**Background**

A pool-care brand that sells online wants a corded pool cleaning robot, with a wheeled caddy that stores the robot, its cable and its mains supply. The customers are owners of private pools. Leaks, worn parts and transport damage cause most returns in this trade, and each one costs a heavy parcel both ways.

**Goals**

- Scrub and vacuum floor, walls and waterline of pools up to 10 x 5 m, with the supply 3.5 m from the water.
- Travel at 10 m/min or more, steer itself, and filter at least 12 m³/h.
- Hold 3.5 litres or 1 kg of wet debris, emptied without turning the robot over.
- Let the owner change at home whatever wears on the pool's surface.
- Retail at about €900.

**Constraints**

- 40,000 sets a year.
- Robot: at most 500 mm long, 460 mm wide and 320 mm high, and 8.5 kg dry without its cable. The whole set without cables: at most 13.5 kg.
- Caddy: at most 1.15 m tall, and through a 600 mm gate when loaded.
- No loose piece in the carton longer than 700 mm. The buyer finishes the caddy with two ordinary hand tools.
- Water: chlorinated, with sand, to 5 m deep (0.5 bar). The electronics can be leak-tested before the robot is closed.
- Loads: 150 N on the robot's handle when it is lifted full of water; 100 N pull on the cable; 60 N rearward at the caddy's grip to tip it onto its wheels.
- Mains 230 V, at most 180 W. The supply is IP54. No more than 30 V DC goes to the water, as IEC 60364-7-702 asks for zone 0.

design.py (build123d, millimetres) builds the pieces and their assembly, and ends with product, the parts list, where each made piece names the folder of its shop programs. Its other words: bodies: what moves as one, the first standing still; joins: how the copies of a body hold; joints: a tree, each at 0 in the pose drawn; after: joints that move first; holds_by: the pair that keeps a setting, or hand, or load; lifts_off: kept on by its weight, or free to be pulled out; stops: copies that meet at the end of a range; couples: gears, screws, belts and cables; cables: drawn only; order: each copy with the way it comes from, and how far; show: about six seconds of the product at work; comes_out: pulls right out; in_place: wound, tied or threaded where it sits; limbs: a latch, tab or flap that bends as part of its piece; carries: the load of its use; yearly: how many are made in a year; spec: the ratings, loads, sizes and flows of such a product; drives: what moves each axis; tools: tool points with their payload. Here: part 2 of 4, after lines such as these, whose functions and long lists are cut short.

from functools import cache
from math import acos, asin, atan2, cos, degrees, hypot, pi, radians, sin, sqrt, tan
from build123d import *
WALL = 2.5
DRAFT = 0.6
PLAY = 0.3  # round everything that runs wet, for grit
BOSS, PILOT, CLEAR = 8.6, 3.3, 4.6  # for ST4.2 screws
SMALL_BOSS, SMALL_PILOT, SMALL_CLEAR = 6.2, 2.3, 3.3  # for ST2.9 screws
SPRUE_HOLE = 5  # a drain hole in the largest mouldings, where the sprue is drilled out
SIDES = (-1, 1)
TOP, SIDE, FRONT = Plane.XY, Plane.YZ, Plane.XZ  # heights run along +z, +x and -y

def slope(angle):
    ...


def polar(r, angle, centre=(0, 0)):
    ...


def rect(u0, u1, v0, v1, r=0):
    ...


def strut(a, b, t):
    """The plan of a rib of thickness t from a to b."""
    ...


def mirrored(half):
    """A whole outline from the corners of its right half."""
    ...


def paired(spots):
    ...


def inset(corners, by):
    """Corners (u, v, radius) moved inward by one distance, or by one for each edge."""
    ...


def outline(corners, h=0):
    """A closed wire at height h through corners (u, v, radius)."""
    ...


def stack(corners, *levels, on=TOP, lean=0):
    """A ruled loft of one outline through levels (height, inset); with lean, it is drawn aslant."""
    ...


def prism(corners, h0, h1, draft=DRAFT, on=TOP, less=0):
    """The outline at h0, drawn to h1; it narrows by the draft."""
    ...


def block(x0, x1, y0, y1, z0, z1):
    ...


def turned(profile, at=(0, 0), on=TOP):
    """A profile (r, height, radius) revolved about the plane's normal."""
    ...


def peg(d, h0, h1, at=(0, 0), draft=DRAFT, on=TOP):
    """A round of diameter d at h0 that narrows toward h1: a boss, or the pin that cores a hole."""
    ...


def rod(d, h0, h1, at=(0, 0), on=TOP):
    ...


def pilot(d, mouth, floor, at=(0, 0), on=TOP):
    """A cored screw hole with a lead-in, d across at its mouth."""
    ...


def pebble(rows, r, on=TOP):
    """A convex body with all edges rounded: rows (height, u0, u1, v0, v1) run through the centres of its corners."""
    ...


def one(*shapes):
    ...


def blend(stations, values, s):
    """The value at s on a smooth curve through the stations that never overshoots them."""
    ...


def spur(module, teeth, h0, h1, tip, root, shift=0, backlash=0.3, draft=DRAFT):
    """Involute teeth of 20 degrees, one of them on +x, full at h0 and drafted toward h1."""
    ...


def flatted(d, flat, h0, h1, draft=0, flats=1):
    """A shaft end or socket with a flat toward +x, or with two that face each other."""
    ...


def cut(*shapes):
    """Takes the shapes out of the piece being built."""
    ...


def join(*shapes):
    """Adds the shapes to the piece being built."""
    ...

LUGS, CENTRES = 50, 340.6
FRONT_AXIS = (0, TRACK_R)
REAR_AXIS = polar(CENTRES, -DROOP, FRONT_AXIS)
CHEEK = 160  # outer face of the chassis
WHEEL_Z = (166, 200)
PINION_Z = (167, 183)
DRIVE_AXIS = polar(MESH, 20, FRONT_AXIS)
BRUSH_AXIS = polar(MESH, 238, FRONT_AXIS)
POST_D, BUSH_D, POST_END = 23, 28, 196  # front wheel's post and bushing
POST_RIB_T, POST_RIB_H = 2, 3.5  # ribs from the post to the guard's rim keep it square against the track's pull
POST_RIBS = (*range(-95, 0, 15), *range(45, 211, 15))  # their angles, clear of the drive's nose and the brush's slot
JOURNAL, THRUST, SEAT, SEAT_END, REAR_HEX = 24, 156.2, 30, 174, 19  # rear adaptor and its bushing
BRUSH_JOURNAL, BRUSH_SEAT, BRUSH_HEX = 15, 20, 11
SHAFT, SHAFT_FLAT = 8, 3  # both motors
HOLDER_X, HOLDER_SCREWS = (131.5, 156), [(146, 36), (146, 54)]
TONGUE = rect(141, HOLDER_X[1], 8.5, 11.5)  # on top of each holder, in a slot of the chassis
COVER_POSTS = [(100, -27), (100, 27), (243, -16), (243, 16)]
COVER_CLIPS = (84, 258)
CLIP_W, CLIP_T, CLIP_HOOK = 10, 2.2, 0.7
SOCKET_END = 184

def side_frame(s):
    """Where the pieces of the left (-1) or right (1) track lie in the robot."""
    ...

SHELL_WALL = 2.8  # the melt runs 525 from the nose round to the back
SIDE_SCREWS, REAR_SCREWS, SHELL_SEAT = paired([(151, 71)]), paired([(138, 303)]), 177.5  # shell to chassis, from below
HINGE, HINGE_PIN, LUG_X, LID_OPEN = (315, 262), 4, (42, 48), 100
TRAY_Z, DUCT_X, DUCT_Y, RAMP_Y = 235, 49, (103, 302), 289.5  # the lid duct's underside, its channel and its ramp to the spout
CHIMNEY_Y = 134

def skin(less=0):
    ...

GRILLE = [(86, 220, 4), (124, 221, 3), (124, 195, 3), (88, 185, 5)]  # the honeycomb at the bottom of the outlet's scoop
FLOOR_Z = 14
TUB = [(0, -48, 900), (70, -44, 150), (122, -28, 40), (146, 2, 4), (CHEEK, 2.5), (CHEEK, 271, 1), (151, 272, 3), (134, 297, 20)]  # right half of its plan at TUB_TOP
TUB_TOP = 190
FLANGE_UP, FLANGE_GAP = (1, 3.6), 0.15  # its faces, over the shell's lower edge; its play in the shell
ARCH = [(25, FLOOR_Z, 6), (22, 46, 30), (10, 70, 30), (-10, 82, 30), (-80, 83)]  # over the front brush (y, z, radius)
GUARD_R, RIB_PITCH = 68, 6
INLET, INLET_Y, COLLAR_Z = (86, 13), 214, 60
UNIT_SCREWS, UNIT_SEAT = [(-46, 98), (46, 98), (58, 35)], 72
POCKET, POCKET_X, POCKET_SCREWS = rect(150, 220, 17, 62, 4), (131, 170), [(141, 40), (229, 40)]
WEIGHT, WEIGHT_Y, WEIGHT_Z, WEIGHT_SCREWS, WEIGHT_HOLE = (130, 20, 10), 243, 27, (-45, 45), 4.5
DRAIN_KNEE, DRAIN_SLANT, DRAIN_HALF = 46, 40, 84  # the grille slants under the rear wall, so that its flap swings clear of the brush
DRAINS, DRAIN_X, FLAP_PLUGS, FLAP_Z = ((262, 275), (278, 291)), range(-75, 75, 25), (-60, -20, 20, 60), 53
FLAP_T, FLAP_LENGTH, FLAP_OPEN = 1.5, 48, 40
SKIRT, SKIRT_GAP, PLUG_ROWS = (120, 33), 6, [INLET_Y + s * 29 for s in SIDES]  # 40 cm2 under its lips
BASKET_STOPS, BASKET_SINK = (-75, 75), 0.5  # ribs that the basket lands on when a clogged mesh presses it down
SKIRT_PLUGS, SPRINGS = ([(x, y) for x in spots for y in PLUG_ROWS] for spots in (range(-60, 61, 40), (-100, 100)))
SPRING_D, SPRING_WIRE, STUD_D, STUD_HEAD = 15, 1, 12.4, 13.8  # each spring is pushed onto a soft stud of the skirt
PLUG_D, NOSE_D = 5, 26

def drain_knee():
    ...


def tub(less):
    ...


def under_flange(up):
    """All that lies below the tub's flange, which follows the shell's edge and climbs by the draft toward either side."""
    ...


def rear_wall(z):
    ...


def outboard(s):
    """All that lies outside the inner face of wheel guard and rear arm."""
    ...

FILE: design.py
def cheek(s):
    """What stands on one side wall: wheel guard and post, rear arm and seat, sockets, the float's collar and ribs."""
    x, on, (ry, rz) = s * CHEEK, side_frame(s), REAR_AXIS
    plates = [peg(2 * GUARD_R, x - 5 * s, x, FRONT_AXIS, DRAFT, SIDE),
              prism([(266, FLOOR_Z + 1), (ry + 14, rz - 18, 12), (ry + 14, rz + 18, 12), (266, 76)], x - 5 * s, x, DRAFT, SIDE)]
    parts = [(plate & outboard(s)) - tub(WALL / 2) for plate in plates]
    parts.append(turned([(GUARD_R - 2.6, CHEEK - 1), (GUARD_R - 0.1, CHEEK - 1), (GUARD_R - 0.2, WHEEL_Z[0] - 0.8),
                         (GUARD_R - 2.4, WHEEL_Z[0] - 0.8)], on=on))
    parts += [peg(POST_D, CHEEK - 1, POST_END, on=on), peg(POST_D + 5, CHEEK - 1, CHEEK + 3.7, on=on),
              peg(SEAT + 5.4, CHEEK - 1, SEAT_END, (CENTRES, 0), on=on)]
    parts += [prism(strut(polar(POST_D / 2 + 1, a, FRONT_AXIS), polar(GUARD_R - 1.5, a, FRONT_AXIS), POST_RIB_T), x - s, x + s * POST_RIB_H, on=SIDE)
              for a in POST_RIBS]
    parts += [peg(11.8, CHEEK - 1, SOCKET_END, at, on=on) for at in COVER_POSTS]
    tall = [(252, 0), (252, 7), (266, 16), (298, 16), (305, 6.5), (CENTRES - 14, 6.5), (CENTRES - 14, 0)]
    for v in (-9, 9):
        parts.append(prism(rect(250, CENTRES, v - 1.15, v + 1.15), CHEEK - 1, CHEEK + 20, on=on) & on * prism([(u, CHEEK - 1 + h) for u, h in tall],
                -20, 20, 0, FRONT))
    parts += [prism(rect(266, CENTRES - 7, v - 1, v + 1), CHEEK - 1, CHEEK + 5.3, on=on) for v in (-15.3, 15.3)]
    parts += [prism(rect(u - 1, u + 1, -19, 17 + (300 - u) / 6) if s > 0 else rect(u - 1, u + 1, -17 - (300 - u) / 6, 19), CHEEK - 1, CHEEK + 5.4,
                    on=on) for u in (280, 298)]
    parts += [prism(POCKET, x - s, s * POCKET_X[1], DRAFT, SIDE, -2.6), *(peg(BOSS, x - s, s * POCKET_X[1], at, on=SIDE) for at in POCKET_SCREWS)]
    return parts


def cheek_holes(s):
    on, x = side_frame(s), s * CHEEK
    holes = [peg(POST_D - 5.2, POST_END, CHEEK + 0.2, on=on) - peg(BOSS + 0.4, CHEEK, POST_END, on=on), pilot(PILOT, POST_END, CHEEK + 1, on=on)]
    holes.append(prism(rect(POST_D / 2 - 3.5, POST_D, -1.6, 1.6), POST_END + 1, CHEEK + 9, on=on))  # takes the keys of bushing and disc
    holes += [peg(SEAT, SEAT_END, CHEEK - 6, (CENTRES, 0), on=on),
              prism(rect(CENTRES, CENTRES + 30, -JOURNAL / 2 - 0.7, JOURNAL / 2 + 0.7), SEAT_END, CHEEK - 6, on=on)]
    holes += [peg(7, SOCKET_END, CHEEK, at, on=on) for at in COVER_POSTS]
    holes += [prism(rect(u - way * CLIP_HOOK, u - way * (CLIP_T + 2), -CLIP_W / 2 - 0.6, CLIP_W / 2 + 0.6), CHEEK + 1, CHEEK - 6, on=on)
              for u, way in zip(COVER_CLIPS, SIDES)]
    holes += [prism(POCKET, s * POCKET_X[1], s * POCKET_X[0], DRAFT, SIDE),
              *(pilot(PILOT, s * POCKET_X[1], x - 2 * s, at, SIDE) for at in POCKET_SCREWS)]
    return holes


def tub_ribs():
    """Upright ribs on the sides, the rear corners and under the nose."""
    ribs = [block(s * (CHEEK - 1), s * (CHEEK + 2.2), y - 1, y + 1, 76, TUB_TOP) for s in SIDES for y in range(140, 268, RIB_PITCH)]
    for s in SIDES:
        (x0, y0, _), (x1, y1, _) = TUB[-2:]
        ribs += [Pos(s * (x0 + (x1 - x0) * f - 0.6), y0 + (y1 - y0) * f - 0.6) * Rot(0, 0, -46 * s) * prism(rect(-1.9, 1.9, -1.2, 2.4), TUB_TOP - 8,
                92) for f in (0.18, 0.38, 0.58)]
    for x in range(-117, 118, RIB_PITCH):
        y = blend([0, 35, 70, 96, 122], [-46.6, -45.1, -42, -35.3, -25], abs(x))
        ribs.append(prism(rect(x - 1.2, x + 1.2, y - 1.6, y + 2), 112, 83.5))
    return ribs


def corner_relief(s):
    """Takes the tub's front corner back under the shell's edge."""
    return prism([(s * 151, -2), (s * 151.5, 1), (s * 161, 15), (s * 170, 15), (s * 170, -2)], 143, 160, -DRAFT)


def corner_web(s):
    """Shuts the tub behind that relief."""
    return prism([(s * 146, -2), (s * 165, -2), (s * 165, 26)], 55, 160)


def drain_holes(grow=0):
    return [prism(rect(x + 0.8, x + 24.2, y0 - 0.5, y1 + 0.5, 2.9), FLOOR_Z, DRAIN_KNEE + 2, less=-grow) for x in DRAIN_X for y0, y1 in DRAINS]


def flap_holes(grow=0):
    return [rod(PLUG_D + grow, -390, -289, (x, FLAP_Z), FRONT) for x in FLAP_PLUGS]


def screw_wells(spots, start, seat):
    """The way of each screw up to its seat, and its hole."""
    return [one(peg(8.7 + (seat - start) * 2 * slope(DRAFT), start, seat - WALL, at), rod(CLEAR, seat - 3, seat + 1, at)) for at in spots]


def shell_post(at, less=0):
    """A hollow post on the side wall, up to the shell's seat; with less, the well in it."""
    (x, y), s, half = at, 1 if at[0] > 0 else -1, 8.55
    plan = [(x - s * half, y - half, 5), (x + s * half, y - half, 5 * bool(less)), (x + s * half, y + half, 5 * bool(less)),
            (x - s * half, y + half, 5)]
    return prism(plan, FLOOR_Z + (-1 if less else 1), SHELL_SEAT - less, less=less)


def tongue_slot(s, grow=0):
    return prism([(s * x, y) for x, y, _ in TONGUE], 60, 80, less=-0.35 - grow)


def flange_plan():
    """The inside of the shell's lower edge, less the play, in short straights: the pump must not draw past the basket."""
    wall = max(((skin(SHELL_WALL + FLANGE_GAP) - under_flange(FLANGE_UP[1])) & block(0, 250, -130, 430, 0, 260)).faces().filter_by(GeomType.BSPLINE),
               key=lambda face: face.area)
    edge = Wire([edge for edge in wall.edges() if edge.center().X > 1 and edge.center().Z < 250])
    points = [edge.position_at(k / 80) for k in range(81)]
    return mirrored([(round(p.X, 2), round(p.Y, 2)) for p in points[1:-1]])


def tub_flange():
    """Shuts the gap between tub and shell, and carries the shell's rear seats."""
    mouth = tub(WALL * 0.7).cut(*(Pos(s * 0.6, 0) * corner_web(s) for s in SIDES))
    flange = ((prism(flange_plan(), 95, TUB_TOP, 0) & under_flange(FLANGE_UP[1])) - under_flange(FLANGE_UP[0])) - mouth
    return flange.fuse(*(peg(12, SHELL_SEAT - 3, SHELL_SEAT, at) for at in REAR_SCREWS)).cut(*screw_wells(REAR_SCREWS, 170, SHELL_SEAT))


def make_chassis():
    ix, iy = INLET
    with BuildPart() as chassis:
        join(one(tub(0), *tub_ribs()) & under_flange(2.4))
        cut(tub(WALL).cut(*(corner_web(s) for s in SIDES)), *(corner_relief(s) for s in SIDES))
        join(*cheek(-1), *cheek(1))
        join(*(prism(rect(s * (POCKET_X[0] - 2.8), s * (CHEEK - 1), POCKET[0][0] - 2.7, POCKET[1][0] + 2.7, 1.5), FLOOR_Z + 1, POCKET[2][1] + 2.4)
               for s in SIDES))
        join(prism(rect(-ix, ix, INLET_Y - iy, INLET_Y + iy, 4), FLOOR_Z + 1, COLLAR_Z, less=-WALL))
        join(*(prism(rect(x - 1.1, x + 1.1, INLET_Y - 28, INLET_Y + 28), FLOOR_Z + 1, BASKET_Z[0] - WALL - BASKET_SINK) for x in BASKET_STOPS))
        join(*(peg(14.6, FLOOR_Z + 1, UNIT_SEAT, at) for at in UNIT_SCREWS), *(shell_post(at) for at in SIDE_SCREWS))
        join(*(peg(BOSS + 0.2, FLOOR_Z + 1, FLOOR_Z + 17, at) for at in paired(HOLDER_SCREWS)),
             *(peg(BOSS + 0.2, FLOOR_Z + 1, WEIGHT_Z, (x, WEIGHT_Y)) for x in WEIGHT_SCREWS))
        cut(*cheek_holes(-1), *cheek_holes(1), peg(NOSE_D + 0.6, -CHEEK - 1, -CHEEK + 6, DRIVE_AXIS, on=SIDE))
        cut(prism(rect(BRUSH_AXIS[0] - 8.5, BRUSH_AXIS[0] + 8.5, -5, BRUSH_AXIS[1] + 8.5, 8), -WHEEL_Z[0], -CHEEK + 5, DRAFT, SIDE))
        cut(prism(rect(-ix, ix, INLET_Y - iy, INLET_Y + iy, 4), FLOOR_Z - 1, COLLAR_Z + 1),
            *(rod(PLUG_D, FLOOR_Z - 1, FLOOR_Z + 3, at) for at in SKIRT_PLUGS))
        cut(*screw_wells(UNIT_SCREWS, FLOOR_Z - 1, UNIT_SEAT), *(shell_post(at, WALL) for at in SIDE_SCREWS),
            *(rod(CLEAR, SHELL_SEAT - 3, SHELL_SEAT, at) for at in SIDE_SCREWS))
        cut(*(tongue_slot(s) for s in SIDES))
        cut(*(pilot(PILOT, FLOOR_Z, FLOOR_Z + 15, at) for at in paired(HOLDER_SCREWS)),
            *(pilot(PILOT, WEIGHT_Z, FLOOR_Z + 2, (x, WEIGHT_Y)) for x in WEIGHT_SCREWS))
        cut(*(rod(STUD_D, FLOOR_Z - 1, FLOOR_Z + 3, at) for at in SPRINGS), *drain_holes(), *flap_holes())
        join(tub_flange())
    return chassis.part


def holder_plan():
    (y, z), back = BRUSH_AXIS, [(p[0] - 0.8, p[1] - 0.8, *p[2:]) for p in ARCH[1:4]]
    return [(y - 19, z - 22, 17), (ARCH[0][0] - 0.6, FLOOR_Z - 3), *back[:2], (back[2][0], back[2][1] - 0.3, 12), (y - 1, back[2][1] - 0.3, 3),
            (y - 19, z + 14, 17)]


def make_holder_right():
    inner, outer = HOLDER_X
    with BuildPart() as holder:
        join(prism(holder_plan(), outer, inner, on=SIDE))
        join(prism(rect(TONGUE[0][1], TONGUE[2][1], 60, 77), TONGUE[1][0], TONGUE[0][0], on=SIDE))
        cut(prism(holder_plan(), outer, inner + WALL, on=SIDE, less=2.3))
        join(peg(BRUSH_SEAT + 5.2, inner + 1, outer, BRUSH_AXIS, 1, SIDE),
             prism(rect(BRUSH_AXIS[0] + 11, 20.8, BRUSH_AXIS[1] - 1, BRUSH_AXIS[1] + 1), inner + 1, outer - 1, on=SIDE))
        join(prism(rect(inner + 5, outer, ARCH[0][0] - 2, HOLDER_SCREWS[1][1] + 8, 1), FLOOR_Z - 3, FLOOR_Z, 0))
        cut(peg(BRUSH_SEAT, inner, outer, BRUSH_AXIS, 1, SIDE), *(rod(CLEAR, FLOOR_Z - 3, FLOOR_Z, at) for at in HOLDER_SCREWS))
    return holder.part


def make_holder_left():
    with BuildPart() as holder:
        join(make_holder_right())
        mirror(about=Plane.YZ, mode=Mode.REPLACE)
    return holder.part


POCKET_MID = tuple((a + b) / 2 for a, b in zip(POCKET[0][:2], POCKET[2][:2]))


def centred(corners):
    return [(p[0] - POCKET_MID[0], p[1] - POCKET_MID[1], *p[2:]) for p in corners]


def make_float():
    with BuildPart() as foam:
        join(prism(centred(POCKET), POCKET_X[1], POCKET_X[0], 1, less=0.3))
    return foam.part


def make_float_cover():
    face, reach = POCKET_X[1], POCKET_SCREWS[1][0] - POCKET_MID[0]
    u, v = (b + 2.5 for b in centred(POCKET)[2][:2])
    with BuildPart() as cover:
        join(prism(mirrored([(u, -v, 5), (u, -9, 1), (reach + 6, -6, 4), (reach + 6, 7, 4), (u, 10, 1), (u, v, 5)]), face, face + WALL))
        cut(*(rod(CLEAR, face, face + WALL, at) for at in centred(POCKET_SCREWS)), *(rod(3, face, face + WALL, (x, 0)) for x in (-15, 15)))
    return cover.part


def plug(at, face, way, grip, on=TOP):
    """A barbed stud that is pulled through a hole in a wall of thickness grip."""
    r = PLUG_D / 2
    return turned([(u, face + way * h)
                   for u, h in ((0, -0.5), (r, -0.5), (r, grip + 0.05), (r + 0.7, grip + 0.05), (r + 0.7, grip + 0.8), (1.6, grip + 3.5),
                                (0, grip + 3.5))], at, on)


def flap_line(off):
    """Down the rear wall and along the grille, that far outside both."""
    top, knee = FLAP_Z + 6, drain_knee()
    return [(rear_wall(top) + off, top), (knee[0] + off, knee[1] - off * slope(45 - DRAIN_SLANT / 2)),
            polar(off, DRAIN_SLANT - 90, polar(FLAP_LENGTH, 180 + DRAIN_SLANT, knee))]


def make_drain_flap():
    """The pump draws it shut; when the robot is lifted out, it bends at its knee and frees 50 cm2."""
    with BuildPart() as flap:
        join(prism([*flap_line(0.05), *flap_line(0.05 + FLAP_T)[::-1]], 4 - DRAIN_HALF, DRAIN_HALF - 4, 0, SIDE))
        join(*(plug((x, FLAP_Z), -rear_wall(FLAP_Z) - 0.05, 1, 2.6, FRONT) for x in FLAP_PLUGS))
    return flap.part


def make_skirt():
    x, y = SKIRT
    with BuildPart() as skirt:
        with BuildSketch():
            RectangleRounded(2 * x, 2 * y, 2)
            RectangleRounded(2 * x - 16, 2 * y - 16, 2, mode=Mode.SUBTRACT)
        extrude(amount=-2)
        step = 2 * x / 8
        lips = [rect(k * step - x + 1, (k + 1) * step - x - 1, s * (y - 1.6), s * y) for k in range(8)
                for s in SIDES] + [rect(s * (x - 1.6), s * x, t, t * (y - 3.5)) for s in SIDES for t in SIDES]
        join(*(prism(lip, -1, SKIRT_GAP - FLOOR_Z, 1) for lip in lips), *(plug((u, v - INLET_Y), 0, 1, WALL) for u, v in SKIRT_PLUGS))
        neck, head = STUD_D / 2, STUD_HEAD / 2
        stud = [(0, -2), (head + 2, -2), (head + 2, 0), (neck, 0), (neck, WALL + 0.05), (head, WALL + 0.05), (head, 8), (neck - 0.6, 11), (4, 11),
                (3.8, 0), (0, 0)]
        join(*(turned(stud, (u, v - INLET_Y)) for u, v in SPRINGS))
    return skirt.part


def make_trim_weight():
    with BuildPart() as weight:
        Box(*WEIGHT, align=(Align.CENTER, Align.CENTER, Align.MIN))
        with Locations(*((x, 0, WEIGHT[2]) for x in WEIGHT_SCREWS)):
            Hole(WEIGHT_HOLE / 2)
    return weight.part


# ---------------------------------------------------------------- filter basket
# Drawn about its own middle, at the robot's heights.

BASKET, BASKET_Z, SHOULDER_Z, BASKET_WALL = (115, 72), (49.5, TRAY_Z - 0.05), 216, 2.2
BASKET_R, BASKET_COLLAR, PANEL_T, MESH_T = 4.4, (106.6, 63.6), 4.2, 0.3
PANEL_HALF = (110.6, 63.55)  # half the lengths of the long and the short panel
PANEL_H = SHOULDER_Z - BASKET_WALL - BASKET_Z[0] - 0.3
PANEL_RIB, PANEL_RIB_END = (2.4, 8), PANEL_H / 2 - 9  # width and height on each upright bar, for the suction on a clogged mesh
BAIL_Z, BAIL_T, BAIL_H = 223, 4, 12
NECK_Z, SLEEVE_Z, SLEEVE_HOOK = 76, 112, 1.6
SPRING_LENGTH = BASKET_Z[0] - WALL - FLOOR_Z - WALL


def both_ways(x, y, r=0):
    return rect(-x, x, -y, y, r)


def basket_window(half, wall, on):
    way = 1 if wall > 0 else -1
    return prism(rect(-half + 14, half - 14, BASKET_Z[0] + 12, SHOULDER_Z - 12, 3), wall + 30 * way, wall - 5 * way, DRAFT, on)


def make_basket():
    (x, y), (low, high), (cx, cy), t = BASKET, BASKET_Z, BASKET_COLLAR, BASKET_WALL
    with BuildPart() as basket:
        join(prism(both_ways(x, y, BASKET_R), low, SHOULDER_Z, 0.55))
        cut(prism(both_ways(x, y, BASKET_R), low, SHOULDER_Z - t, 0.55, less=t))
        join(prism(both_ways(cx, cy, 3), SHOULDER_Z - 1, high), prism(both_ways(cx, cy, 3), SHOULDER_Z - 1, SHOULDER_Z - 9))
        cut(prism(both_ways(cx, cy, 3), high, SHOULDER_Z - 10, less=t - 0.2))
        cut(*(basket_window(x, s * y, FRONT) for s in SIDES), *(basket_window(y, s * x, SIDE) for s in SIDES))
        for s in SIDES:
            join(prism([(s * (y - 1), low + 3), (s * y, low + 3), (s * (y + 0.7), low + 6), (s * (y + 0.7), low + 7), (s * (y - 1), low + 7)],
                       -7, 7, 0, SIDE))  # barb for the floor's tab
            join(prism(rect(-BAIL_H / 2 - 2.4, -BAIL_H / 2 - 0.05, s * (cy - 1), s * (cy + BAIL_T + 1)), SHOULDER_Z - 1, high - 1))  # stops the bail upright
            join(prism(rect(-4.5, 4.5, s * (cy - 1), s * (cy + 0.5)), SHOULDER_Z - 1, BAIL_Z + 5))
        cut(*(rod(HINGE_PIN + PLAY, s * (cy - 6), s * (cy + 1), (0, BAIL_Z), FRONT) for s in SIDES))
    return basket.part


def make_basket_floor():
    (x, y), low, (ix, iy), (cx, cy) = BASKET, BASKET_Z[0], INLET, BASKET_COLLAR
    with BuildPart() as floor:
        join(prism(both_ways(x, y, BASKET_R), low - WALL, low, 0))
        join(prism(both_ways(cx, cy, 3), low - 1, low + 8) - prism(both_ways(cx, cy, 3), low, low + 8, -DRAFT, less=2))
        join(prism(both_ways(x, y, BASKET_R), low - 1, low + 6, 1, less=BASKET_WALL + 0.1) - prism(both_ways(cx + PANEL_T + 0.2, cy + PANEL_T + 0.2),
                low - 1, low + 6, -DRAFT))
        join(prism(both_ways(ix, iy, 4), low - 1, NECK_Z, less=-5))
        cut(prism(both_ways(ix, iy, 4), low - WALL, NECK_Z, less=-2.7))
        for s in SIDES:
            join(prism([(s * (ix + u), NECK_Z - h) for u, h in ((4, 6), (4.7 + SLEEVE_HOOK, 6), (4.7 + SLEEVE_HOOK, 5.2), (4.5, 2), (4, 2))],
                       -6, 6, 0, FRONT))  # hook for the sleeve
            join(prism(rect(s * (ix + 4), s * (ix + 4.9 + SLEEVE_HOOK), -6.3, 6.3), low - 1, low + 9))
            join(prism([(s * (y - 1), low - WALL), (s * (y + 2), low - WALL), (s * (y + 1.8), low + 11), (s * (y + 0.7), low + 11),
                        (s * (y + 0.2), low + 9), (s * (y + 0.1), low - 0.01), (s * (y - 1), low - 0.01)], -11, 11, 0, SIDE))
        cut(*(block(-7.5, 7.5, s * y, s * (y + 3), low + 2, low + 7.1) for s in SIDES))
    return floor.part


def sleeve_body(less):
    ix, iy = INLET[0] + 4.7, INLET[1] + 4.7
    rows = [(NECK_Z - 10, iy + 1.2, 9.9), (NECK_Z + 2, iy + 1.1, 9.9), (SLEEVE_Z, 2.6, 2.4)]
    return Solid.make_loft([outline(inset(both_ways(ix + 1.2, y, r), less), z) for z, y, r in rows], ruled=True)


def sleeve_eye(s):
    return block(s * (INLET[0] + 3), s * (INLET[0] + 40), -6.3, 6.3, NECK_Z - 6.05, NECK_Z - 1.8)


def make_inlet_sleeve():
    with BuildPart() as sleeve:
        join(sleeve_body(0))
        cut(sleeve_body(1.2), *(sleeve_eye(s) for s in SIDES))
    return sleeve.part


def make_bail():
    cx, cy = (v + 0.7 for v in BASKET_COLLAR)
    half = BAIL_H / 2
    with BuildPart() as bail:
        for top in (half, -half):
            join(prism(rect(-20, cx + BAIL_T, -cy - BAIL_T, cy + BAIL_T, 7), 0, top) - prism(rect(-30, cx, -cy, cy, 3), 0, top, -DRAFT))
        join(prism([(cx + 2, cy - 4), (cx + BAIL_T + 5, 35, 20), (cx + BAIL_T + 5, -35, 20), (cx + 2, 4 - cy)], -1.5, 1.5, 0))  # a rib stiffens the grip
        add(prism([(-half, -half, half - 0.1), (130, -half), (130, half), (-half, half, half - 0.1)], -90, 90, 0, FRONT), mode=Mode.INTERSECT)
        cut(rod(HINGE_PIN - 0.08, -90, 90, on=FRONT))
    return bail.part


def mesh(half):
    with BuildPart() as cloth:
        with BuildSketch():
            RectangleRounded(2 * half - 4, PANEL_H - 4, 2)
        extrude(amount=MESH_T)
    return cloth.part


def panel(half, columns):
    width, height = (2 * half - 13) / columns, (PANEL_H - 21) / 2
    with BuildPart() as frame:
        join(prism(both_ways(half, PANEL_H / 2, 2), 0, PANEL_T, 1))
        windows = [rect(i * width - half + 8, (i + 1) * width - half + 5, j * height - PANEL_H / 2 + 12, (j + 1) * height - PANEL_H / 2 + 9, 1.5)
                   for i in range(columns) for j in range(2)]
        cut(*(prism(window, PANEL_T, 0, 2) for window in windows), prism(both_ways(half - 2, PANEL_H / 2 - 2, 2), 0, MESH_T, 0))
        rib = stack(both_ways(PANEL_RIB[0] / 2, PANEL_RIB_END), (PANEL_T, 0), (PANEL_T + PANEL_RIB[1], [PANEL_RIB[1], PANEL_RIB[1] * slope(1)] * 2))
        join(*(Pos((i - columns / 2) * width, 0) * rib for i in range(1, columns)))
    return frame.part


def make_long_mesh():
    return mesh(PANEL_HALF[0])


def make_short_mesh():
    return mesh(PANEL_HALF[1])


def make_long_panel():
    """A rib at each end laps the short panel's edge."""
    x, y = BASKET_COLLAR[0] - 0.2, PANEL_RIB_END
    with BuildPart() as frame:
        join(panel(PANEL_HALF[0], 4), *(prism(rect(s * x, s * (x - 2), -y, y), PANEL_T - 1, PANEL_T + 3, 1) for s in SIDES))
    return frame.part


def make_short_panel():
    return panel(PANEL_HALF[1], 3)


def make_basket_spring():
    with BuildPart() as spring:
        with BuildSketch():
            Circle(SPRING_D / 2)
            Circle(SPRING_D / 2 - SPRING_WIRE, mode=Mode.SUBTRACT)
        extrude(amount=SPRING_LENGTH)
    return spring.part


# ---------------------------------------------------------------- sealed motor unit and jet

UNIT = (0, 58)
UNIT_WALL, BOWL_R, BOWL_Z, WELL_R, WELL_Z = 3, 76.1, (88, 138), 31, 38
LIP_R, COVER_Z, BEAD = 82, 141.5, 0.8
MAIN_RING, DRIVE_RING, PUMP_RING = (145, 3), (47, 2.5), (25, 2)  # O-rings as stretched 2 % onto their seats: seat, cord
SQUEEZE, LEAD_IN, GLAND = 0.22, 2.4, 1.3  # each bore has a lead-in of 20 degrees; a gland is 1.3 cords long
CLIP_ANGLES, COVER_CLIP_W, COVER_CLIP_HOOK = (50, 130, 235, 305), 24, 0.5
MOUTH_X, FLANGE_FACE = 94, 146  # the housing's mouth for the drive flange, and the gear motor's face in it
FLANGE_PITCH = 29.6
FLANGE_SCREWS = [polar(FLANGE_PITCH, a, DRIVE_AXIS) for a in (90, 270)]
GEARBOX, DRIVE_CAN = (42, 40), (38, 62)  # diameter, length
GEARBOX_SCREWS = [polar(17.5, a) for a in (90, 270)]
DRYER, DRYER_AT = (14, 18), (22, 10)
PUMP_CAN, PUMP_FLANGE, PUMP_FACE = (50, 78), (68, 4), 128
PUMP_MOUTH, PUMP_NOSE = 133, 157  # the motor's brass nose stands through the cover, and gives its 17 W of loss to the water
PUMP_SCREWS = [polar(29.5, a, UNIT) for a in (90, 210, 330)]
SEAL, SMALL_SEAL, BEARING = (SHAFT, 19, 7), (6, 16, 5), (SHAFT, 19, 6)  # bore, outside, width; the bearing is a 698
SEAL_OVER = 0.2  # a seal's rubber case is that much over its bore, DIN 3760
BEARING_AT = PINION_Z[0] - 1.5 - SEAL[2] - BEARING[2]  # in the drive flange's nose, just behind the seal
VANE_MODULE, VANE_TEETH, VANE_PINION_TEETH = 1.5, 56, 16
SERVO = (0, UNIT[1] - VANE_MODULE * (VANE_TEETH + VANE_PINION_TEETH) / 2)
SERVO_SCREWS, SERVO_SEAT, SERVO_END = [(x, SERVO[1]) for x in (-26, 12)], 127, 160
SOCKET, LAMP = (36, 11.5), (-38, 13)  # the socket is free from above
COVER_RIBS, RIB_Z = (30, 70, 110, 150, 190, 250, 290, 330), 154.5  # against the water's 0.5 bar at 5 m
HEADERS = {"Power": (58, -10), "Pump": (49, 27), "Drive": (-42, 15), "Servo": (38, -25), "Lamp": (-52, 30)}  # on the board
CONNECTORS = {  # no two are keyed alike: kind, the header's length, width and height, and the height with its plug
    "Power": ("JST VH, 2 poles", 7.9, 8.5, 9.4, 16.5), "Pump": ("Molex Mini-Fit Jr, 2 poles", 9.6, 5.4, 12.8, 22),
    "Drive": ("Molex Micro-Fit 3.0, 2 poles", 9.7, 4.4, 9.9, 17), "Servo": ("JST XH, 3 poles", 9.9, 5.8, 7, 9.8), "Lamp": ("JST XH, 2 poles", 7.4, 5.8, 7, 9.8)}
PINS = {"Power": (2, 3.96, 1.7), "Pump": (2, 5.5, 1.4), "Drive": (2, 3, 1), "Servo": (3, 2.5, 0.95), "Lamp": (2, 2.5, 1)}  # count, pitch, hole
BOARD = [(*p, 2) for p in [(-68, 8), (-30, 8), (-30, 18), (-18, 30), (18, 30), (30, 18), (30, -32), (60, -32), (68, -14), (68, 8), (58, 38), (30, 62),
                           (-30, 62), (-58, 38)]]  # from the unit's middle
BOARD_HOLES, BOARD_HOLE, BOARD_Z, BOARD_T = [(-59, 15), (0, 56), (55, -25), (41, 34)], 3.2, 101, 1.6
SHROUD_SCREWS, SHROUD_SEAT = [polar(58, a, UNIT) for a in (50, 130, 205)], 156
IMPELLER_R, IMPELLER_Z, BLADES = 34.5, (158.5, 175), 3
BLADE_Z, RING_Z = (163.5, 172), 161  # at 2800 rpm and 15 m3/h this pitch takes 0.22 N m and gives about 9 kPa
DUCT_Z, DUCT_END = (174, 225.5), 142.7  # the manifold's floor, top and side mouths
ARM_Y, ARM_END_Y = (15.5, 68), (82, 128)  # the side ducts' walls at the middle and at their mouths
VANE_MOUTH, VANE_SWING = 32, 109  # the mouth spans 53 degrees each way, as the rear port does; a side port lies from 58 to 128
MANIFOLD_SCREWS = paired([(100, 55), (59, 126)])


def seal_bore(ring):
    return ring[0] + 2 * ring[1] * (1 - SQUEEZE)


def gland(ring, mouth, way, at=(0, 0), on=TOP):
    """The bore for an O-ring; its lead-in starts outside the ring."""
    r, start = seal_bore(ring) / 2, mouth + way * LEAD_IN
    end = start + way * GLAND * ring[1]
    return turned([(0, mouth), (r + LEAD_IN * slope(20), mouth), (r + 0.02, start), (r - 0.02, end), (0, end)], at, on)


def ring_seat(ring, mouth, way, length):
    """A spigot's profile from its shoulder, which pushes the ring past the lead-in, to its tip."""
    r, shoulder, start = ring[0] / 2, seal_bore(ring) / 2 - 0.1, mouth + way * LEAD_IN
    return [(shoulder, start), (r + 0.03, start), (r - 0.03, mouth + way * (length - 1)), (r - 0.6, mouth + way * length)]


def ring_middle(ring):
    return LEAD_IN + GLAND * ring[1] / 2


def drive_tube(less):
    """The gear motor's bay: its outside, or with less = UNIT_WALL its bore."""
    end, middle, mouth = (out + (bore - out) * less / UNIT_WALL for out, bore in ((27.3, 23.3), (27.95, 23.55), (27.6, 23.95)))
    return turned([(0, -27.5 - less), (end, -29.5 - less, 5 - less), (middle, -60), (mouth, -MOUTH_X - less), (0, -MOUTH_X - less)], DRIVE_AXIS, SIDE)


def housing_body(less):
    low, high = BOWL_Z
    bowl = turned([(0, WELL_Z + less), (WELL_R - 0.6 - less, WELL_Z + less, 5 - less), (WELL_R - less, low + less, 1 + less),
                   (BOWL_R - 0.5 - less, low + 2 + less, 5 - less), (BOWL_R - less, high + bool(less)), (0, high + bool(less))], UNIT)
    return one(bowl, drive_tube(less))


def make_motor_housing():
    high, bore = BOWL_Z[1], seal_bore(MAIN_RING) / 2
    with BuildPart() as housing:
        join(housing_body(0))
        join(turned([(BOWL_R - 1, high - 11), (bore + 3, high - 9.5), (bore + 3.1, high - 3), (LIP_R - 0.1, high - 2.9), (LIP_R, high),
                     (BOWL_R - 1, high)], UNIT))
        (y, top), (_, bottom) = FLANGE_SCREWS
        join(prism(rect(y - 4, y + 4, top - 5, top + 4, 3.5), -MOUTH_X, -66, -DRAFT, SIDE),
             prism(rect(-MOUTH_X, 14 - MOUTH_X, y - 4.1, y + 4.1), bottom + 4, bottom - 4))
        cut(housing_body(UNIT_WALL), gland(MAIN_RING, high, -1, UNIT), gland(DRIVE_RING, -MOUTH_X, 1, DRIVE_AXIS, SIDE))
        join(*(peg(BOSS + 0.3, BOWL_Z[0] + 3, UNIT_SEAT, at) for at in UNIT_SCREWS),
             *(peg(SMALL_BOSS + 0.3, BOWL_Z[0] + 3, BOARD_Z, (u, v + UNIT[1])) for u, v in BOARD_HOLES))
        join(peg(DRYER[0] + 4, BOWL_Z[0] + 3, BOARD_Z, DRYER_AT))
        cut(pilot(DRYER[0], BOARD_Z, BOWL_Z[0] + 5, DRYER_AT))
        cut(*(pilot(PILOT, UNIT_SEAT, BOWL_Z[0] + 0.5, at) for at in UNIT_SCREWS),
            *(pilot(SMALL_PILOT, BOARD_Z, BOWL_Z[0] + 4.3, (u, v + UNIT[1])) for u, v in BOARD_HOLES))
        cut(*(pilot(PILOT, -MOUTH_X, end, at, SIDE) for at, end in zip(FLANGE_SCREWS, (-72.5, -79))))
    return housing.part


def seal_pocket(seal, floor, at=(0, 0)):
    bore, outside, width = seal
    return turned([(0, floor - 20), (bore / 2 + 0.6, floor - 20), (bore / 2 + 0.4, floor), (outside / 2 - 0.13, floor),
                   (outside / 2 - 0.06, floor + width - 0.6), (outside / 2 + 0.3, floor + width), (0, floor + width)], at)


def make_motor_cover():
    under, seat, hub = BOWL_Z[1], ring_seat(MAIN_RING, BOWL_Z[1], -1, 9.5), PUMP_NOSE - 6
    with BuildPart() as cover:
        join(turned([(0, under), (MAIN_RING[0] / 2 - 2.7, under), (MAIN_RING[0] / 2 - 2.6, seat[-1][1]), *seat[::-1], (seat[0][0] + 0.03, under),
                     (LIP_R, under), (LIP_R - 0.1, COVER_Z), (0, COVER_Z)], UNIT))
        bead = prism([(LIP_R - 3.4, COVER_Z - 1), (LIP_R - 0.6, COVER_Z - 1), (LIP_R - 0.6, COVER_Z), (LIP_R - 2.4, COVER_Z + BEAD),
                      (LIP_R - 3.4, COVER_Z + BEAD)], -8, 8, 0, FRONT)
        join(*(Pos(*UNIT) * Rot(0, 0, a) * bead for a in CLIP_ANGLES))
        join(peg(PUMP_RING[0] + 7, COVER_Z - 1, hub, UNIT), peg(SMALL_SEAL[1] + 6, COVER_Z - 1, COVER_Z + SMALL_SEAL[2], SERVO),
             peg(PUMP_RING[0] + 9, under + 1, PUMP_MOUTH, UNIT))
        join(*(peg(BOSS + 0.3, COVER_Z - 1, SHROUD_SEAT, at) for at in SHROUD_SCREWS))
        join(*(peg(SMALL_BOSS + 0.3, under + 1, PUMP_FACE, at) for at in PUMP_SCREWS),
             *(peg(SMALL_BOSS + 0.3, under + 1, SERVO_SEAT, at) for at in SERVO_SCREWS))
        rib = prism([(14, COVER_Z - 1), (74, COVER_Z - 1), (73.5, COVER_Z + 3), (42, RIB_Z), (24, RIB_Z), (14, hub - 1)], -2, 2, 0,
                    FRONT) & prism(rect(0, 80, -1.3, 1.3), COVER_Z - 1, RIB_Z + 1, 1)
        join(*(Pos(*UNIT) * Rot(0, 0, a) * rib for a in COVER_RIBS))
        cut(gland(PUMP_RING, PUMP_MOUTH, 1, UNIT), peg(PUMP_RING[0] + 0.15, under - 1, RIB_Z, UNIT, -DRAFT), seal_pocket(SMALL_SEAL, COVER_Z, SERVO))
        cut(peg(16.3, COVER_Z, under, SOCKET), peg(8.3, COVER_Z, under, LAMP), *(pilot(PILOT, SHROUD_SEAT, under + 2.5, at) for at in SHROUD_SCREWS))
        cut(*(pilot(SMALL_PILOT, PUMP_FACE, under + 0.5, at) for at in PUMP_SCREWS),
            *(pilot(SMALL_PILOT, SERVO_SEAT, under + 0.5, at) for at in SERVO_SCREWS))
    return cover.part


def make_cover_clip():
    """Its x runs outward from the unit's middle, y up; the upper jaw snaps behind the cover's bead."""
    low, high, r = BOWL_Z[1] - 3, COVER_Z + BEAD, LIP_R + 0.1
    jaws = [(r - 3.8, low), (r, low), (r, high), (r - 3.55, high), (r - 3.55, high - COVER_CLIP_HOOK), (r - 4.6, high - COVER_CLIP_HOOK),
            (r - 6.5, high + 1), (r - 6.5, high + 2), (r + 2.4, high + 2.2, 2), (r + 2.4, low - 2.4, 2), (r - 3.8, low - 2)]
    with BuildPart() as clip:
        join(*(prism(jaws, 0, s * COVER_CLIP_W / 2) for s in SIDES))
    return clip.part


def make_drive_flange():
    """Its axis is the drive's; the gear motor lies in it, screwed to its end wall, and a bearing in its nose carries the pinion's load."""
    seat, r, wall = ring_seat(DRIVE_RING, MOUTH_X, -1, 10), DRIVE_RING[0] / 2, FLANGE_FACE + UNIT_WALL
    start, end, bore = seat[-1][1], BEARING_AT + BEARING[2] + SEAL[2], BEARING[1] / 2
    ears = [(0, s * FLANGE_PITCH) for s in SIDES]
    with BuildPart() as flange:
        join(turned([(GEARBOX[0] / 2 + 0.8, start), *seat[::-1], (seat[0][0] + 0.03, MOUTH_X), (27.6, MOUTH_X), (27.6, MOUTH_X + 3),
                     (r + 1, MOUTH_X + 3), (r + 0.4, wall, 2), (NOSE_D / 2, wall), (NOSE_D / 2 - 0.16, end - 0.6), (NOSE_D / 2 - 0.7, end),
                     (0, end), (0, FLANGE_FACE), (GEARBOX[0] / 2 + 0.2, FLANGE_FACE)]))
        join(*(prism(mirrored([(12, v * 0.76), (5, v * 1.17, 4)]), MOUTH_X, MOUTH_X + 3, 0) - rod(2 * r, start, end) for _, v in ears))
        cut(turned([(0, FLANGE_FACE), (bore - 1.6, FLANGE_FACE), (bore - 1.5, BEARING_AT), (bore - 0.08, BEARING_AT), (bore + 0.04, end - 0.6),
                    (bore + 0.4, end), (0, end)]))
        cut(*(rod(CLEAR, MOUTH_X, MOUTH_X + 3, at) for at in ears), *(rod(4.2, FLANGE_FACE, wall, at) for at in GEARBOX_SCREWS))
    return flange.part


def make_control_board():
    with BuildPart() as board:
        with BuildSketch():
            add(Face(outline(BOARD)))
            with Locations(*BOARD_HOLES):
                Circle(BOARD_HOLE / 2, mode=Mode.SUBTRACT)
            for name, (count, pitch, hole) in PINS.items():
                with Locations(HEADERS[name]), GridLocations(pitch, 0, count, 1):
                    Circle(hole / 2, mode=Mode.SUBTRACT)
        extrude(amount=BOARD_T)
    return board.part


def blade(down=0):
    """One blade, rising through 100 degrees; with down, the room from its middle that far down."""
    low, high = BLADE_Z
    sections = []
    for k in range(6):
        z, half = high - (high - low) * (k / 5) ** 0.85, (0.7, 1.2, 1.3, 1.3, 1.1, 0.7)[k]
        corners = [(6, z - down), (IMPELLER_R + 3, z - down), (IMPELLER_R + 3, z), (6, z)] if down else [(6, z - half * 1.3), (IMPELLER_R, z - half),
                (IMPELLER_R, z + half), (6, z + half * 1.3)]
        sections.append(Rot(0, 0, 20 * k) * (FRONT * outline(corners)))
    return Solid.make_loft(sections)


def make_impeller():
    low, high = IMPELLER_Z
    with BuildPart() as impeller:
        join(peg(15, low, high), *(Rot(0, 0, 360 * k / BLADES) * blade() for k in range(BLADES)))
        cut(flatted(SHAFT + 0.3, SHAFT_FLAT + 0.17, low, high - WALL, 0.55), rod(4.4, high - WALL, high))
    return impeller.part

def make_shroud():
    """The impeller's ring, and the floor of the three ducts; a sill at each side rises to the outlet's honeycomb."""
    floor, r, (front, rear) = DUCT_Z[0], IMPELLER_R + 0.8, ARM_END_Y
    plan = mirrored([(30, ARM_Y[0] + 13), (DUCT_END, front - 1, 1), (DUCT_END, rear + 1, 1), (66, 133, 4), (54, 138.5, 2)])
    sill = [(front + 2.9, floor - 1), (rear - 3.9, floor - 1), (rear - 4.1, GRILLE[2][1] - 0.5), (front + 3.1, GRILLE[3][1] - 1)]
    with BuildPart() as shroud:
        join(prism(plan, floor, floor - WALL), peg(93.8, floor, floor - WALL, UNIT), peg(35.6, floor, floor - WALL, SERVO),
             peg(24, floor, floor - WALL, SHROUD_SCREWS[2]), *(peg(18, floor, floor - WALL, at) for at in MANIFOLD_SCREWS[:2]))
        join(*(prism(sill, -150, 150, 0, SIDE) & prism(rect(s * (DUCT_END - 2.3), s * (DUCT_END - 0.1), 60, 140), floor - 1, 200) for s in SIDES))
        join(turned([(r, floor - 1), (r + 3.13, floor - 1), (r + 3, RING_Z), (r, RING_Z)], UNIT), peg(2 * r + 4.3, floor - 1, floor + 5.5, UNIT))
        join(*(peg(14, floor - 1, SHROUD_SEAT, at) for at in SHROUD_SCREWS),
             *(peg(SMALL_BOSS + 0.3, floor - 1, floor - 9, at) for at in MANIFOLD_SCREWS))
        cut(turned([(0, RING_Z), (r + 1, RING_Z), (r + 0.15, RING_Z + 1.5), (r - 0.05, floor + 6), (0, floor + 6)], UNIT), rod(11.8, floor - 3, floor, SERVO))
        join(*(Pos(*UNIT) * Rot(0, 0, a) * prism(rect(r + 1.05, r + 2.9, -1.2, 1.2), RING_Z + 1, COVER_Z + 6.5) for a in range(0, 360, 20)))  # finger guard
        cut(*(peg(9.3, floor, SHROUD_SEAT + WALL, at) for at in SHROUD_SCREWS),
            *(rod(CLEAR, SHROUD_SEAT, SHROUD_SEAT + 3, at) for at in SHROUD_SCREWS))
        cut(*(pilot(SMALL_PILOT, floor, floor - 10, at) for at in MANIFOLD_SCREWS))
    return shroud.part


def vane_mouth():
    """25 cm2, as much as the spout: 1.7 m/s at 15 m3/h."""
    return prism(rect(-VANE_MOUTH, VANE_MOUTH, DUCT_Z[0] + 6.4, DUCT_Z[1] - 5.2, 2), -42, -12, DRAFT, FRONT, -0.1)


def make_vane():
    """A hood over the impeller with one mouth, toward +y, and a ring of teeth."""
    low, top, pitch = DUCT_Z[0] + 0.1, DUCT_Z[1] - WALL - PLAY, VANE_MODULE * VANE_TEETH / 2
    with BuildPart() as vane:
        join(spur(VANE_MODULE, VANE_TEETH, low, low + 6, pitch + VANE_MODULE, pitch - 1.25 * VANE_MODULE, backlash=0.25))
        join(turned([(0, low + 5), (40, low + 5), (39.6, top, 4), (4, top), (3.9, top + 5), (0, top + 5)]))
        cut(turned([(0, low), (37.8, low), (37.4, top - 2.2, 1.8), (2, top - 2.2), (1.8, top + 3), (0, top + 3)]), vane_mouth())
    return vane.part


def make_vane_pinion():
    low, pitch, foot = DUCT_Z[0] + 0.1, VANE_MODULE * VANE_PINION_TEETH / 2, SERVO_END - 10
    with BuildPart() as pinion:
        join(spur(VANE_MODULE, VANE_PINION_TEETH, low, low + 7, pitch + VANE_MODULE, pitch - 1.25 * VANE_MODULE, backlash=0.25), peg(11.2, low, foot))
        cut(peg(15.4, low + 7, low + WALL), peg(6.6, low + WALL, SERVO_END + 2), flatted(SMALL_SEAL[0] + 0.3, 2.15, foot, SERVO_END, 0.55),
            rod(2.9, SERVO_END, SERVO_END + 2))
    return pinion.part


def manifold_body(less):
    floor, top, end = DUCT_Z[0] - 2, DUCT_Z[1] - less, DUCT_END + 2 * less
    arms = mirrored([(0, ARM_Y[0]), *((end, y0 + (y1 - y0) * end / DUCT_END) for y0, y1 in zip(ARM_Y, ARM_END_Y)), (0, ARM_Y[1])])
    rear = mirrored([(33.6, 70), (36, DUCT_Y[0] - WALL), (DUCT_X + WALL, DUCT_Y[0] - WALL, 4), (DUCT_X + WALL, CHIMNEY_Y + 3.5, 5)])
    chimney = rect(-DUCT_X - WALL + 0.6, DUCT_X + WALL - 0.6, DUCT_Y[0] - WALL + 0.6, CHIMNEY_Y + 2.9, 4.5)
    return one(peg(86 - 2 * less, floor, top, UNIT), peg(93.6 - 2 * less, floor, floor + 11 - less, UNIT),
               peg(34.6 - 2 * less, floor, floor + 12.5 - less, SERVO),
               prism(arms, floor, top - 0.3, less=less), prism(rear, floor, top - 0.6, less=less),
               prism(chimney, top - 6, TRAY_Z - 0.2 + less, less=less))


def make_manifold():
    floor, top = DUCT_Z
    with BuildPart() as manifold:
        join(manifold_body(0))
        join(*(prism(rect(x - 5.5, x + 5.5, y - 5.5, y + 14, 5) if y < 100 else rect(x - 12 * (x > 0) - 5.5 * (x < 0),
                x + 12 * (x < 0) + 5.5 * (x > 0), y - 5.5, y + 5.5, 5), floor, floor + WALL, 0) for x, y in MANIFOLD_SCREWS))
        cut(manifold_body(WALL), block(-150, 150, -30, 150, floor - 5, floor))
        join(*(prism(rect(x - 0.75, x + 0.75, DUCT_Y[0] - 1, CHIMNEY_Y + 1.5), TRAY_Z - 0.2, TRAY_Z - 6) for x in range(-36, 37, 12)))  # finger guard
        cut(rod(8.4, top - 3, top, UNIT), *(rod(SMALL_CLEAR, floor, floor + 3, at) for at in MANIFOLD_SCREWS))
    return manifold.part


# ---------------------------------------------------------------- caddy and supply
# Base and tower are drawn from the floor; column, head, hanger and supply from the column's foot, along it.

CADDY_WALL = 3
PARK_AT, PARK_TILT = (0, -34, 90), 2.5  # the robot on its runners
PARK = Location(PARK_AT, (PARK_TILT, 0, 0))
COLUMN_AT, COLUMN_LEAN = (0, 375, 108), 6
COLUMN_PLACE = Location(COLUMN_AT, (COLUMN_LEAN, 0, 0))
COLUMN, COLUMN_WALL, COLUMN_H = (45, 25, 12), 1.8, 617  # half its width and depth, and its chamfer
COLUMN_BOLTS, BOLT_X, BOLT_HOLE, ACCESS_HOLE = (90, 190, 587), 24, 5.5, 10.5  # heights
AXLE, AXLE_D, AXLE_END, AXLE_GROOVE = (446, 95), 12, 230, 225.5
AXLE_CHAMFER, CLIP_D, CLIP_GROOVE = 0.8, 9, 1.15  # the groove takes a DIN 6799 9 clip
TYRE_X, RIM_R = (197, 236), 71.5
FOOT_X, TOE_Y, DECK_Z, STERN = (64, 200), -73, 70, 486
UNDERSIDE = [(-24, 0), (-9, 40, 16), (297, 24), (297, 33), (520, 38)]  # (y, z, radius)
TOWER = [(174, 108), (165, 255, 200), (153, 316, 40), (84, 340, 200)]  # right half (x, z, radius)
TOWER_BORDER, TOWER_PANEL = 22, 5  # a panel is sunk into its face
TOWER_TOP, TOWER_BACK = 347, [(478, 100), (470, 172, 30), (392, 312, 60), (384, 360)]
TOWER_SCREWS = paired([(60, 386), (156, 386), (156, 460)])
TOWER_RIB, TOWER_RIB_X, TOWER_RIB_SUNK, CROSS_RIBS = 3.2, 44, 4, (30, 70, 110)  # two gussets behind the column and the ribs between them
DECK_DRAIN, TOWER_DRAIN, HEAD_DRAIN, HEAD_DRAIN_D = (0, 200), 140, 602, {-1: 4, 1: 6}
KINK, LOOP_LEAN = 668, 15  # the loop leans back from the column
LOOP_OUT = [(0, 712), (150, 716, 60), (212, 782, 40), (170, 922, 48), (0, 931, 900)]
LOOP_IN = [(0, 772), (120, 774, 30), (167, 806, 16), (143, 889, 14), (0, 898, 900)]
LOOP_HALF = 16
HEAD_SCREWS = paired([(60, 742), (185, 802), (150, 902)])
HANGER_ROOT, HANGER_RISE, HANGER_REACH, HANGER_X, ARM = (0, 736), 14, 155, 143, 30
HANGER_SCREWS = paired([(126, 743), (126, 754)])
SUPPLY_FLOOR, SUPPLY_X, SUPPLY_Y, SUPPLY_TOP, SUPPLY_FALL = 504, 96, (38, 136), 632, 32
SUPPLY_SCREWS, SUPPLY_DRAIN = paired([(80, 51), (80, 112)]), (0, 48)
SUPPLY_SOCKET, BUTTON_Y, PORT_X, PORT_T = (72, 556), 112, 95.3, 3
GASKET_X, GASKET_Y, GASKET_W, GASKET_T, GASKET_SQUEEZE = 94.2, (39.7, 134.1), 4, 3, 0.3  # its middle line lies on the case's rim
RIM_DOWN = (WALL + GASKET_T * (1 - GASKET_SQUEEZE)) / cos(radians(SUPPLY_FALL))  # the case's rim, under the top's face
BRACKET_X, BRACKET_Y, BRACKET_H, RAIL_H, DETENT_H = (33, 40), 37.5, (556, 600), 570, 537  # the supply slides down onto it
CAP_BEAD, CAP_CATCH = (23.7, 228.3), 0.5  # radius and height of the hub cap's bead
MODULE_AT, MODULE_HOLES = (0, 69, 514), [(s * 47.6, t * 22.2) for s in SIDES for t in SIDES]  # a 4 x 2 inch power module


def base_body(less):
    """Two runners with their feet and rails, the deck between them and the stern."""
    parts = [pebble([(-20, -100, 100, 24, 420), (DECK_Z - 9, -98, 98, 27, 418)], 8 - less),
             pebble([(-20, -181, 181, 358, STERN - 8), (COLUMN_AT[2] - 10, -178, 178, 363, STERN - 12)], 10 - less)]
    for s in SIDES:
        inner, outer = s * (FOOT_X[0] + 12), s * (FOOT_X[1] - 12)
        parts.append(pebble([(-20, inner - s, outer + s, TOE_Y + 7, 287), (DECK_Z - 12, inner + 2 * s, outer - s, TOE_Y + 37, 284)], 12 - less))
        parts.append(pebble([(-20, s * 90, s * 185.5, 250, 400), (DECK_Z - 4, s * 92, s * 183.5, 252, 398)], 8 - less))
        parts.append(PARK * pebble([(-110, s * 146, s * 185, 10, 404), (-6, s * 149, s * 182, 72, 402)], 6 - less))
        parts.append(PARK * pebble([(-20, s * 149, s * 161.5, 84, 266), (FLOOR_Z - 4, s * 150, s * 161, 88, 262)], 4 - less))  # carries the chassis, inside the track
    return one(*parts)


def under_base(up=0):
    return prism([(-140, -60), (-140, up), *((p[0], p[1] + up, *p[2:]) for p in UNDERSIDE), (UNDERSIDE[-1][0], -60)], -300, 300, 0, SIDE)


def make_caddy_base():
    with BuildPart() as base:
        join(base_body(0))
        cut(base_body(CADDY_WALL))
        inside = base_body(CADDY_WALL / 2)
        join(*(prism(rect(-205, 205, y - 1.3, y + 1.3), 112, 48, 0.55) & inside for y in (70, 160, 250)))
        join(*(prism(rect(x - 1.4, x + 1.4, 330, 500), 108, 52, 0.55) & inside for x in (-60, 60)))
        join(*(peg(BOSS + 0.4, COLUMN_AT[2] - 1, COLUMN_AT[2] - 16.5, at) for at in TOWER_SCREWS))
        join(*(turned([(0, s * 186.5), (9.7, s * 186.5), (9.5, s * (TYRE_X[0] - 0.5)), (0, s * (TYRE_X[0] - 0.5))], AXLE, SIDE) for s in SIDES))
        for s in SIDES:  # the toes: a recess with six ribs in each foot
            x0, x1, step = FOOT_X[0] + 12, FOOT_X[1] - 12, (FOOT_X[1] - FOOT_X[0] - 24) / 7
            join(prism(rect(s * (x0 - 3), s * (x1 + 3), TOE_Y + 4, TOE_Y + 14.5), 0, 30, -DRAFT) & inside)
            cut(*(prism(rect(s * (x0 + k * step + 1.2), s * (x0 + (k + 1) * step - 1.2), TOE_Y - 5, TOE_Y + 11.5), CADDY_WALL, 32, -DRAFT)
                  for k in range(7)))
        cut(under_base(), *(peg(AXLE_D + 0.45, s * TYRE_X[0], s * 182, AXLE, on=SIDE) for s in SIDES),
            prism(rect(-70, 70, AXLE[0] - 7, AXLE[0] + 7), 40, AXLE[1] + AXLE_D / 2 + 0.1))
        cut(*(pilot(PILOT, COLUMN_AT[2], COLUMN_AT[2] - 14, at) for at in TOWER_SCREWS), rod(SPRUE_HOLE, DECK_Z - 6, DECK_Z, DECK_DRAIN))
    return base.part


def column_section(less=0, y=0, depth=COLUMN[1]):
    x, _, c = COLUMN
    return inset(mirrored([(x - c, y - depth, 4), (x, y - depth + c, 4), (x, y + depth - c, 4), (x - c, y + depth, 4)]), less)


def sole_z(y, less=CADDY_WALL):
    """The top of the tower's sole, which thins rearward by the draft."""
    return COLUMN_AT[2] + less * (1.5 - 0.7 * (y - 330) / 200)


def tower_body(less):
    face = Plane((0, -12, 0), (1, 0, 0), (0, -1, 0))
    arch = [(x, (z - COLUMN_AT[2]) / cos(radians(COLUMN_LEAN)), *r)
            for x, z, *r in mirrored([(TOWER[0][0] + 3, 70), *TOWER[1:], (0, TOWER_TOP, 300)])]
    levels = [(0, 20), (-2.5, 11), (-8, 4.5), (-17, 1.5), (-150, -1)]
    body = COLUMN_PLACE * stack(arch, *((h - less * (1 - k / 4), by + less * min(0.25 + k / 3, 1)) for k, (h, by) in enumerate(levels)), on=face,
                                lean=slope(COLUMN_LEAN))
    floor = prism([(330, 0), (530, 0), (530, sole_z(530, less)), (330, sole_z(330, less))], -200, 200, 0, SIDE)
    x, y, c = (v + play + less * f for v, play, f in zip(COLUMN, (0.25, 0.02, 0), (1, 1, 0.58)))
    groove = COLUMN_PLACE * prism(mirrored([(x + 1, -40), (x, y - c), (x - c, y)]), -30, 300, 0)
    sunk = COLUMN_PLACE * stack(arch, (1, TOWER_BORDER - 0.6 - 1.8 * less), (-TOWER_PANEL - less, TOWER_BORDER + 3 - 0.6 * less), on=face, lean=slope(COLUMN_LEAN))
    return body - floor - groove - sunk


def behind_tower(ahead=0):
    return prism([(TOWER_BACK[0][0] - ahead, 40), *((p[0] - ahead, *p[1:]) for p in TOWER_BACK), (TOWER_BACK[-1][0] - ahead, 420), (600, 420),
                  (600, 40)], -260, 260, 0, SIDE)


def bolt_line(x, h, d, y0=-40, y1=40):
    return rod(d, -y0, -y1, (x, h), FRONT)


def in_groove(x, h):
    """A point on the tower's wall behind the column."""
    return (COLUMN_PLACE * Pos(x, COLUMN[1], h)).position


def make_caddy_tower():
    """Gussets take the column's moment down to the sole when the caddy is tipped."""
    half, inside = TOWER_RIB / 2, tower_body(CADDY_WALL / 2) - behind_tower(TOWER_RIB_SUNK)
    gussets = [COLUMN_PLACE * prism(rect(s * TOWER_RIB_X - half, s * TOWER_RIB_X + half, -30, 250), -10, -110, 0.55, FRONT) for s in SIDES]
    ribs = [prism(rect(-TOWER_RIB_X, TOWER_RIB_X, p.Z - half, p.Z + half), COLUMN[2] - p.Y, -STERN, 0.55, FRONT)
            for p in (in_groove(0, h) for h in CROSS_RIBS)]
    with BuildPart() as tower:
        join(tower_body(0))
        cut(tower_body(CADDY_WALL), behind_tower())
        join(*(rib & inside for rib in gussets + ribs))
        holes = [(SPRUE_HOLE, in_groove(0, TOWER_DRAIN)),
                 *((BOLT_HOLE + 0.4, in_groove(s * BOLT_X, h) + (0, 0, 0.15)) for s in SIDES for h in COLUMN_BOLTS[:2])]
        cut(*(bolt_line(p.X, p.Z, d, p.Y - 4, p.Y + 8) for d, p in holes), *(rod(CLEAR, 100, 115, at) for at in TOWER_SCREWS))
    return tower.part


def make_column():
    with BuildPart() as column:
        with BuildSketch(Plane.XY.offset(COLUMN_H)):
            add(Face(outline(column_section())))
            add(Face(outline(column_section(COLUMN_WALL))), mode=Mode.SUBTRACT)
        extrude(amount=-COLUMN_H - 5)
        split(bisect_by=Plane.XY.rotated((-COLUMN_LEAN, 0, 0)))
        cut(*(bolt_line(s * BOLT_X, h, BOLT_HOLE) for s in SIDES for h in COLUMN_BOLTS))
        cut(*(bolt_line(s * BOLT_X, h, ACCESS_HOLE, y1=0) for s in SIDES for h in COLUMN_BOLTS[:2]))
    return column.part


def head_y(h):
    """The seam between the head's halves."""
    return max(h - KINK, 0) * slope(LOOP_LEAN)


def head_body(less):
    plane = Plane((0, 0, KINK), (1, 0, 0), (0, -cos(radians(LOOP_LEAN)), sin(radians(LOOP_LEAN))))
    out, hole = ([(x, (h - KINK) / cos(radians(LOOP_LEAN)), *r) for x, h, *r in mirrored(half)[1:]] for half in (LOOP_OUT, LOOP_IN))
    levels = [(LOOP_HALF - less, 9 + 0.4 * less), (LOOP_HALF - 1.5 - 0.9 * less, 5 + 0.55 * less), (LOOP_HALF - 7 - 0.4 * less, 1 + less), (0, less)]
    levels += [(-h, by) for h, by in levels[-2::-1]]
    ring = stack(out, *levels, on=plane, lean=-slope(LOOP_LEAN))
    ring -= stack(hole, *((h + (h > 0) - (h < 0) if k in (0, 6) else h, -by - 2.6 * (k in (0, 6))) for k, (h, by) in enumerate(levels)), on=plane,
                  lean=-slope(LOOP_LEAN))

    def section(h, by, depth=COLUMN[1], y=0):
        x, _, c = COLUMN
        return outline(inset(mirrored([(x - c, y - depth), (x - 0.25, y - depth + c), (x, y), (x - 0.25, y + depth - c), (x - c, y + depth)]),
                             by + less), h)

    neck = Solid.make_loft([section(COLUMN_H + less, 0), section(KINK, 0), section(KINK + 24, 0, 26.5, head_y(KINK + 24)),
                            section(748 - less, 2, 18, head_y(748 - less))], ruled=True)
    spigot = Solid.make_loft([section(COLUMN_H - 56 - less, COLUMN_WALL + 0.9), section(COLUMN_H + 4, COLUMN_WALL + 0.15)], ruled=True)
    return one(ring, neck, spigot)


def ahead_of_head(back=0):
    return prism([(-80, 480), (back, 480), (back, KINK), (head_y(1000) + back, 1000), (-80, 1000)], -280, 280, 0, SIDE)


def head_peg(d, y0, y1, at, draft=DRAFT):
    """A peg from y0 to y1, both counted from the seam."""
    return peg(d, -y0 - head_y(at[1]), -y1 - head_y(at[1]), at, draft, FRONT)


def head_half(way):
    inside, bolts = head_body(WALL / 2), paired([(BOLT_X, COLUMN_BOLTS[2])])
    pads = [head_peg(15, way * (COLUMN[1] - COLUMN_WALL - 1.1), way * (COLUMN[1] - COLUMN_WALL - 0.05), at, 60) for at in bolts]  # the bolts clamp the column on them
    shell = (head_body(0) - head_body(WALL)).fuse(*(head_peg(11, way * 24, -way * 2, at) & inside for at in bolts), *pads)
    shell = shell & ahead_of_head() if way < 0 else shell - ahead_of_head()
    return shell.cut(*(head_peg(BOLT_HOLE + 0.6, way * 25, -way, at) for at in bolts), bolt_line(0, HEAD_DRAIN, HEAD_DRAIN_D[way])), inside


HANGER_SEAT = 0.5  # the pads on the head that the hanger is screwed to, in y


def make_head_front():
    shell, inside = head_half(-1)
    with BuildPart() as head:
        join(shell, *(head_peg(BOSS + 0.4, -20, -2, at) & inside for at in HEAD_SCREWS))
        for s in SIDES:
            pad = rect(s * 117, s * 135, 736, 761, 3)
            join(prism(pad, -HANGER_SEAT, -12, -DRAFT, FRONT) - head_body(WALL / 2))
            cut(prism(pad, -HANGER_SEAT - CADDY_WALL, -14, -DRAFT, FRONT, WALL))
        cut(*(pilot(PILOT, 2 - head_y(h), 14 - head_y(h), (x, h), FRONT) for x, h in HEAD_SCREWS),
            *(bolt_line(x, h, CLEAR, -2, 6) for x, h in HANGER_SCREWS))
    return head.part


def make_head_back():
    shell, inside = head_half(1)
    with BuildPart() as head:
        join(shell, *(head_peg(14.4, 22, -2, at) & inside for at in HEAD_SCREWS))
        cut(*(head_peg(9.8, 24, 0.5, at) for at in HEAD_SCREWS), *(head_peg(CLEAR, 1, -3, at, 0) for at in HEAD_SCREWS))
    return head.part


def hanger_plane():
    return Plane((0, *HANGER_ROOT), (1, 0, 0), (0, sin(radians(HANGER_RISE)), cos(radians(HANGER_RISE))))
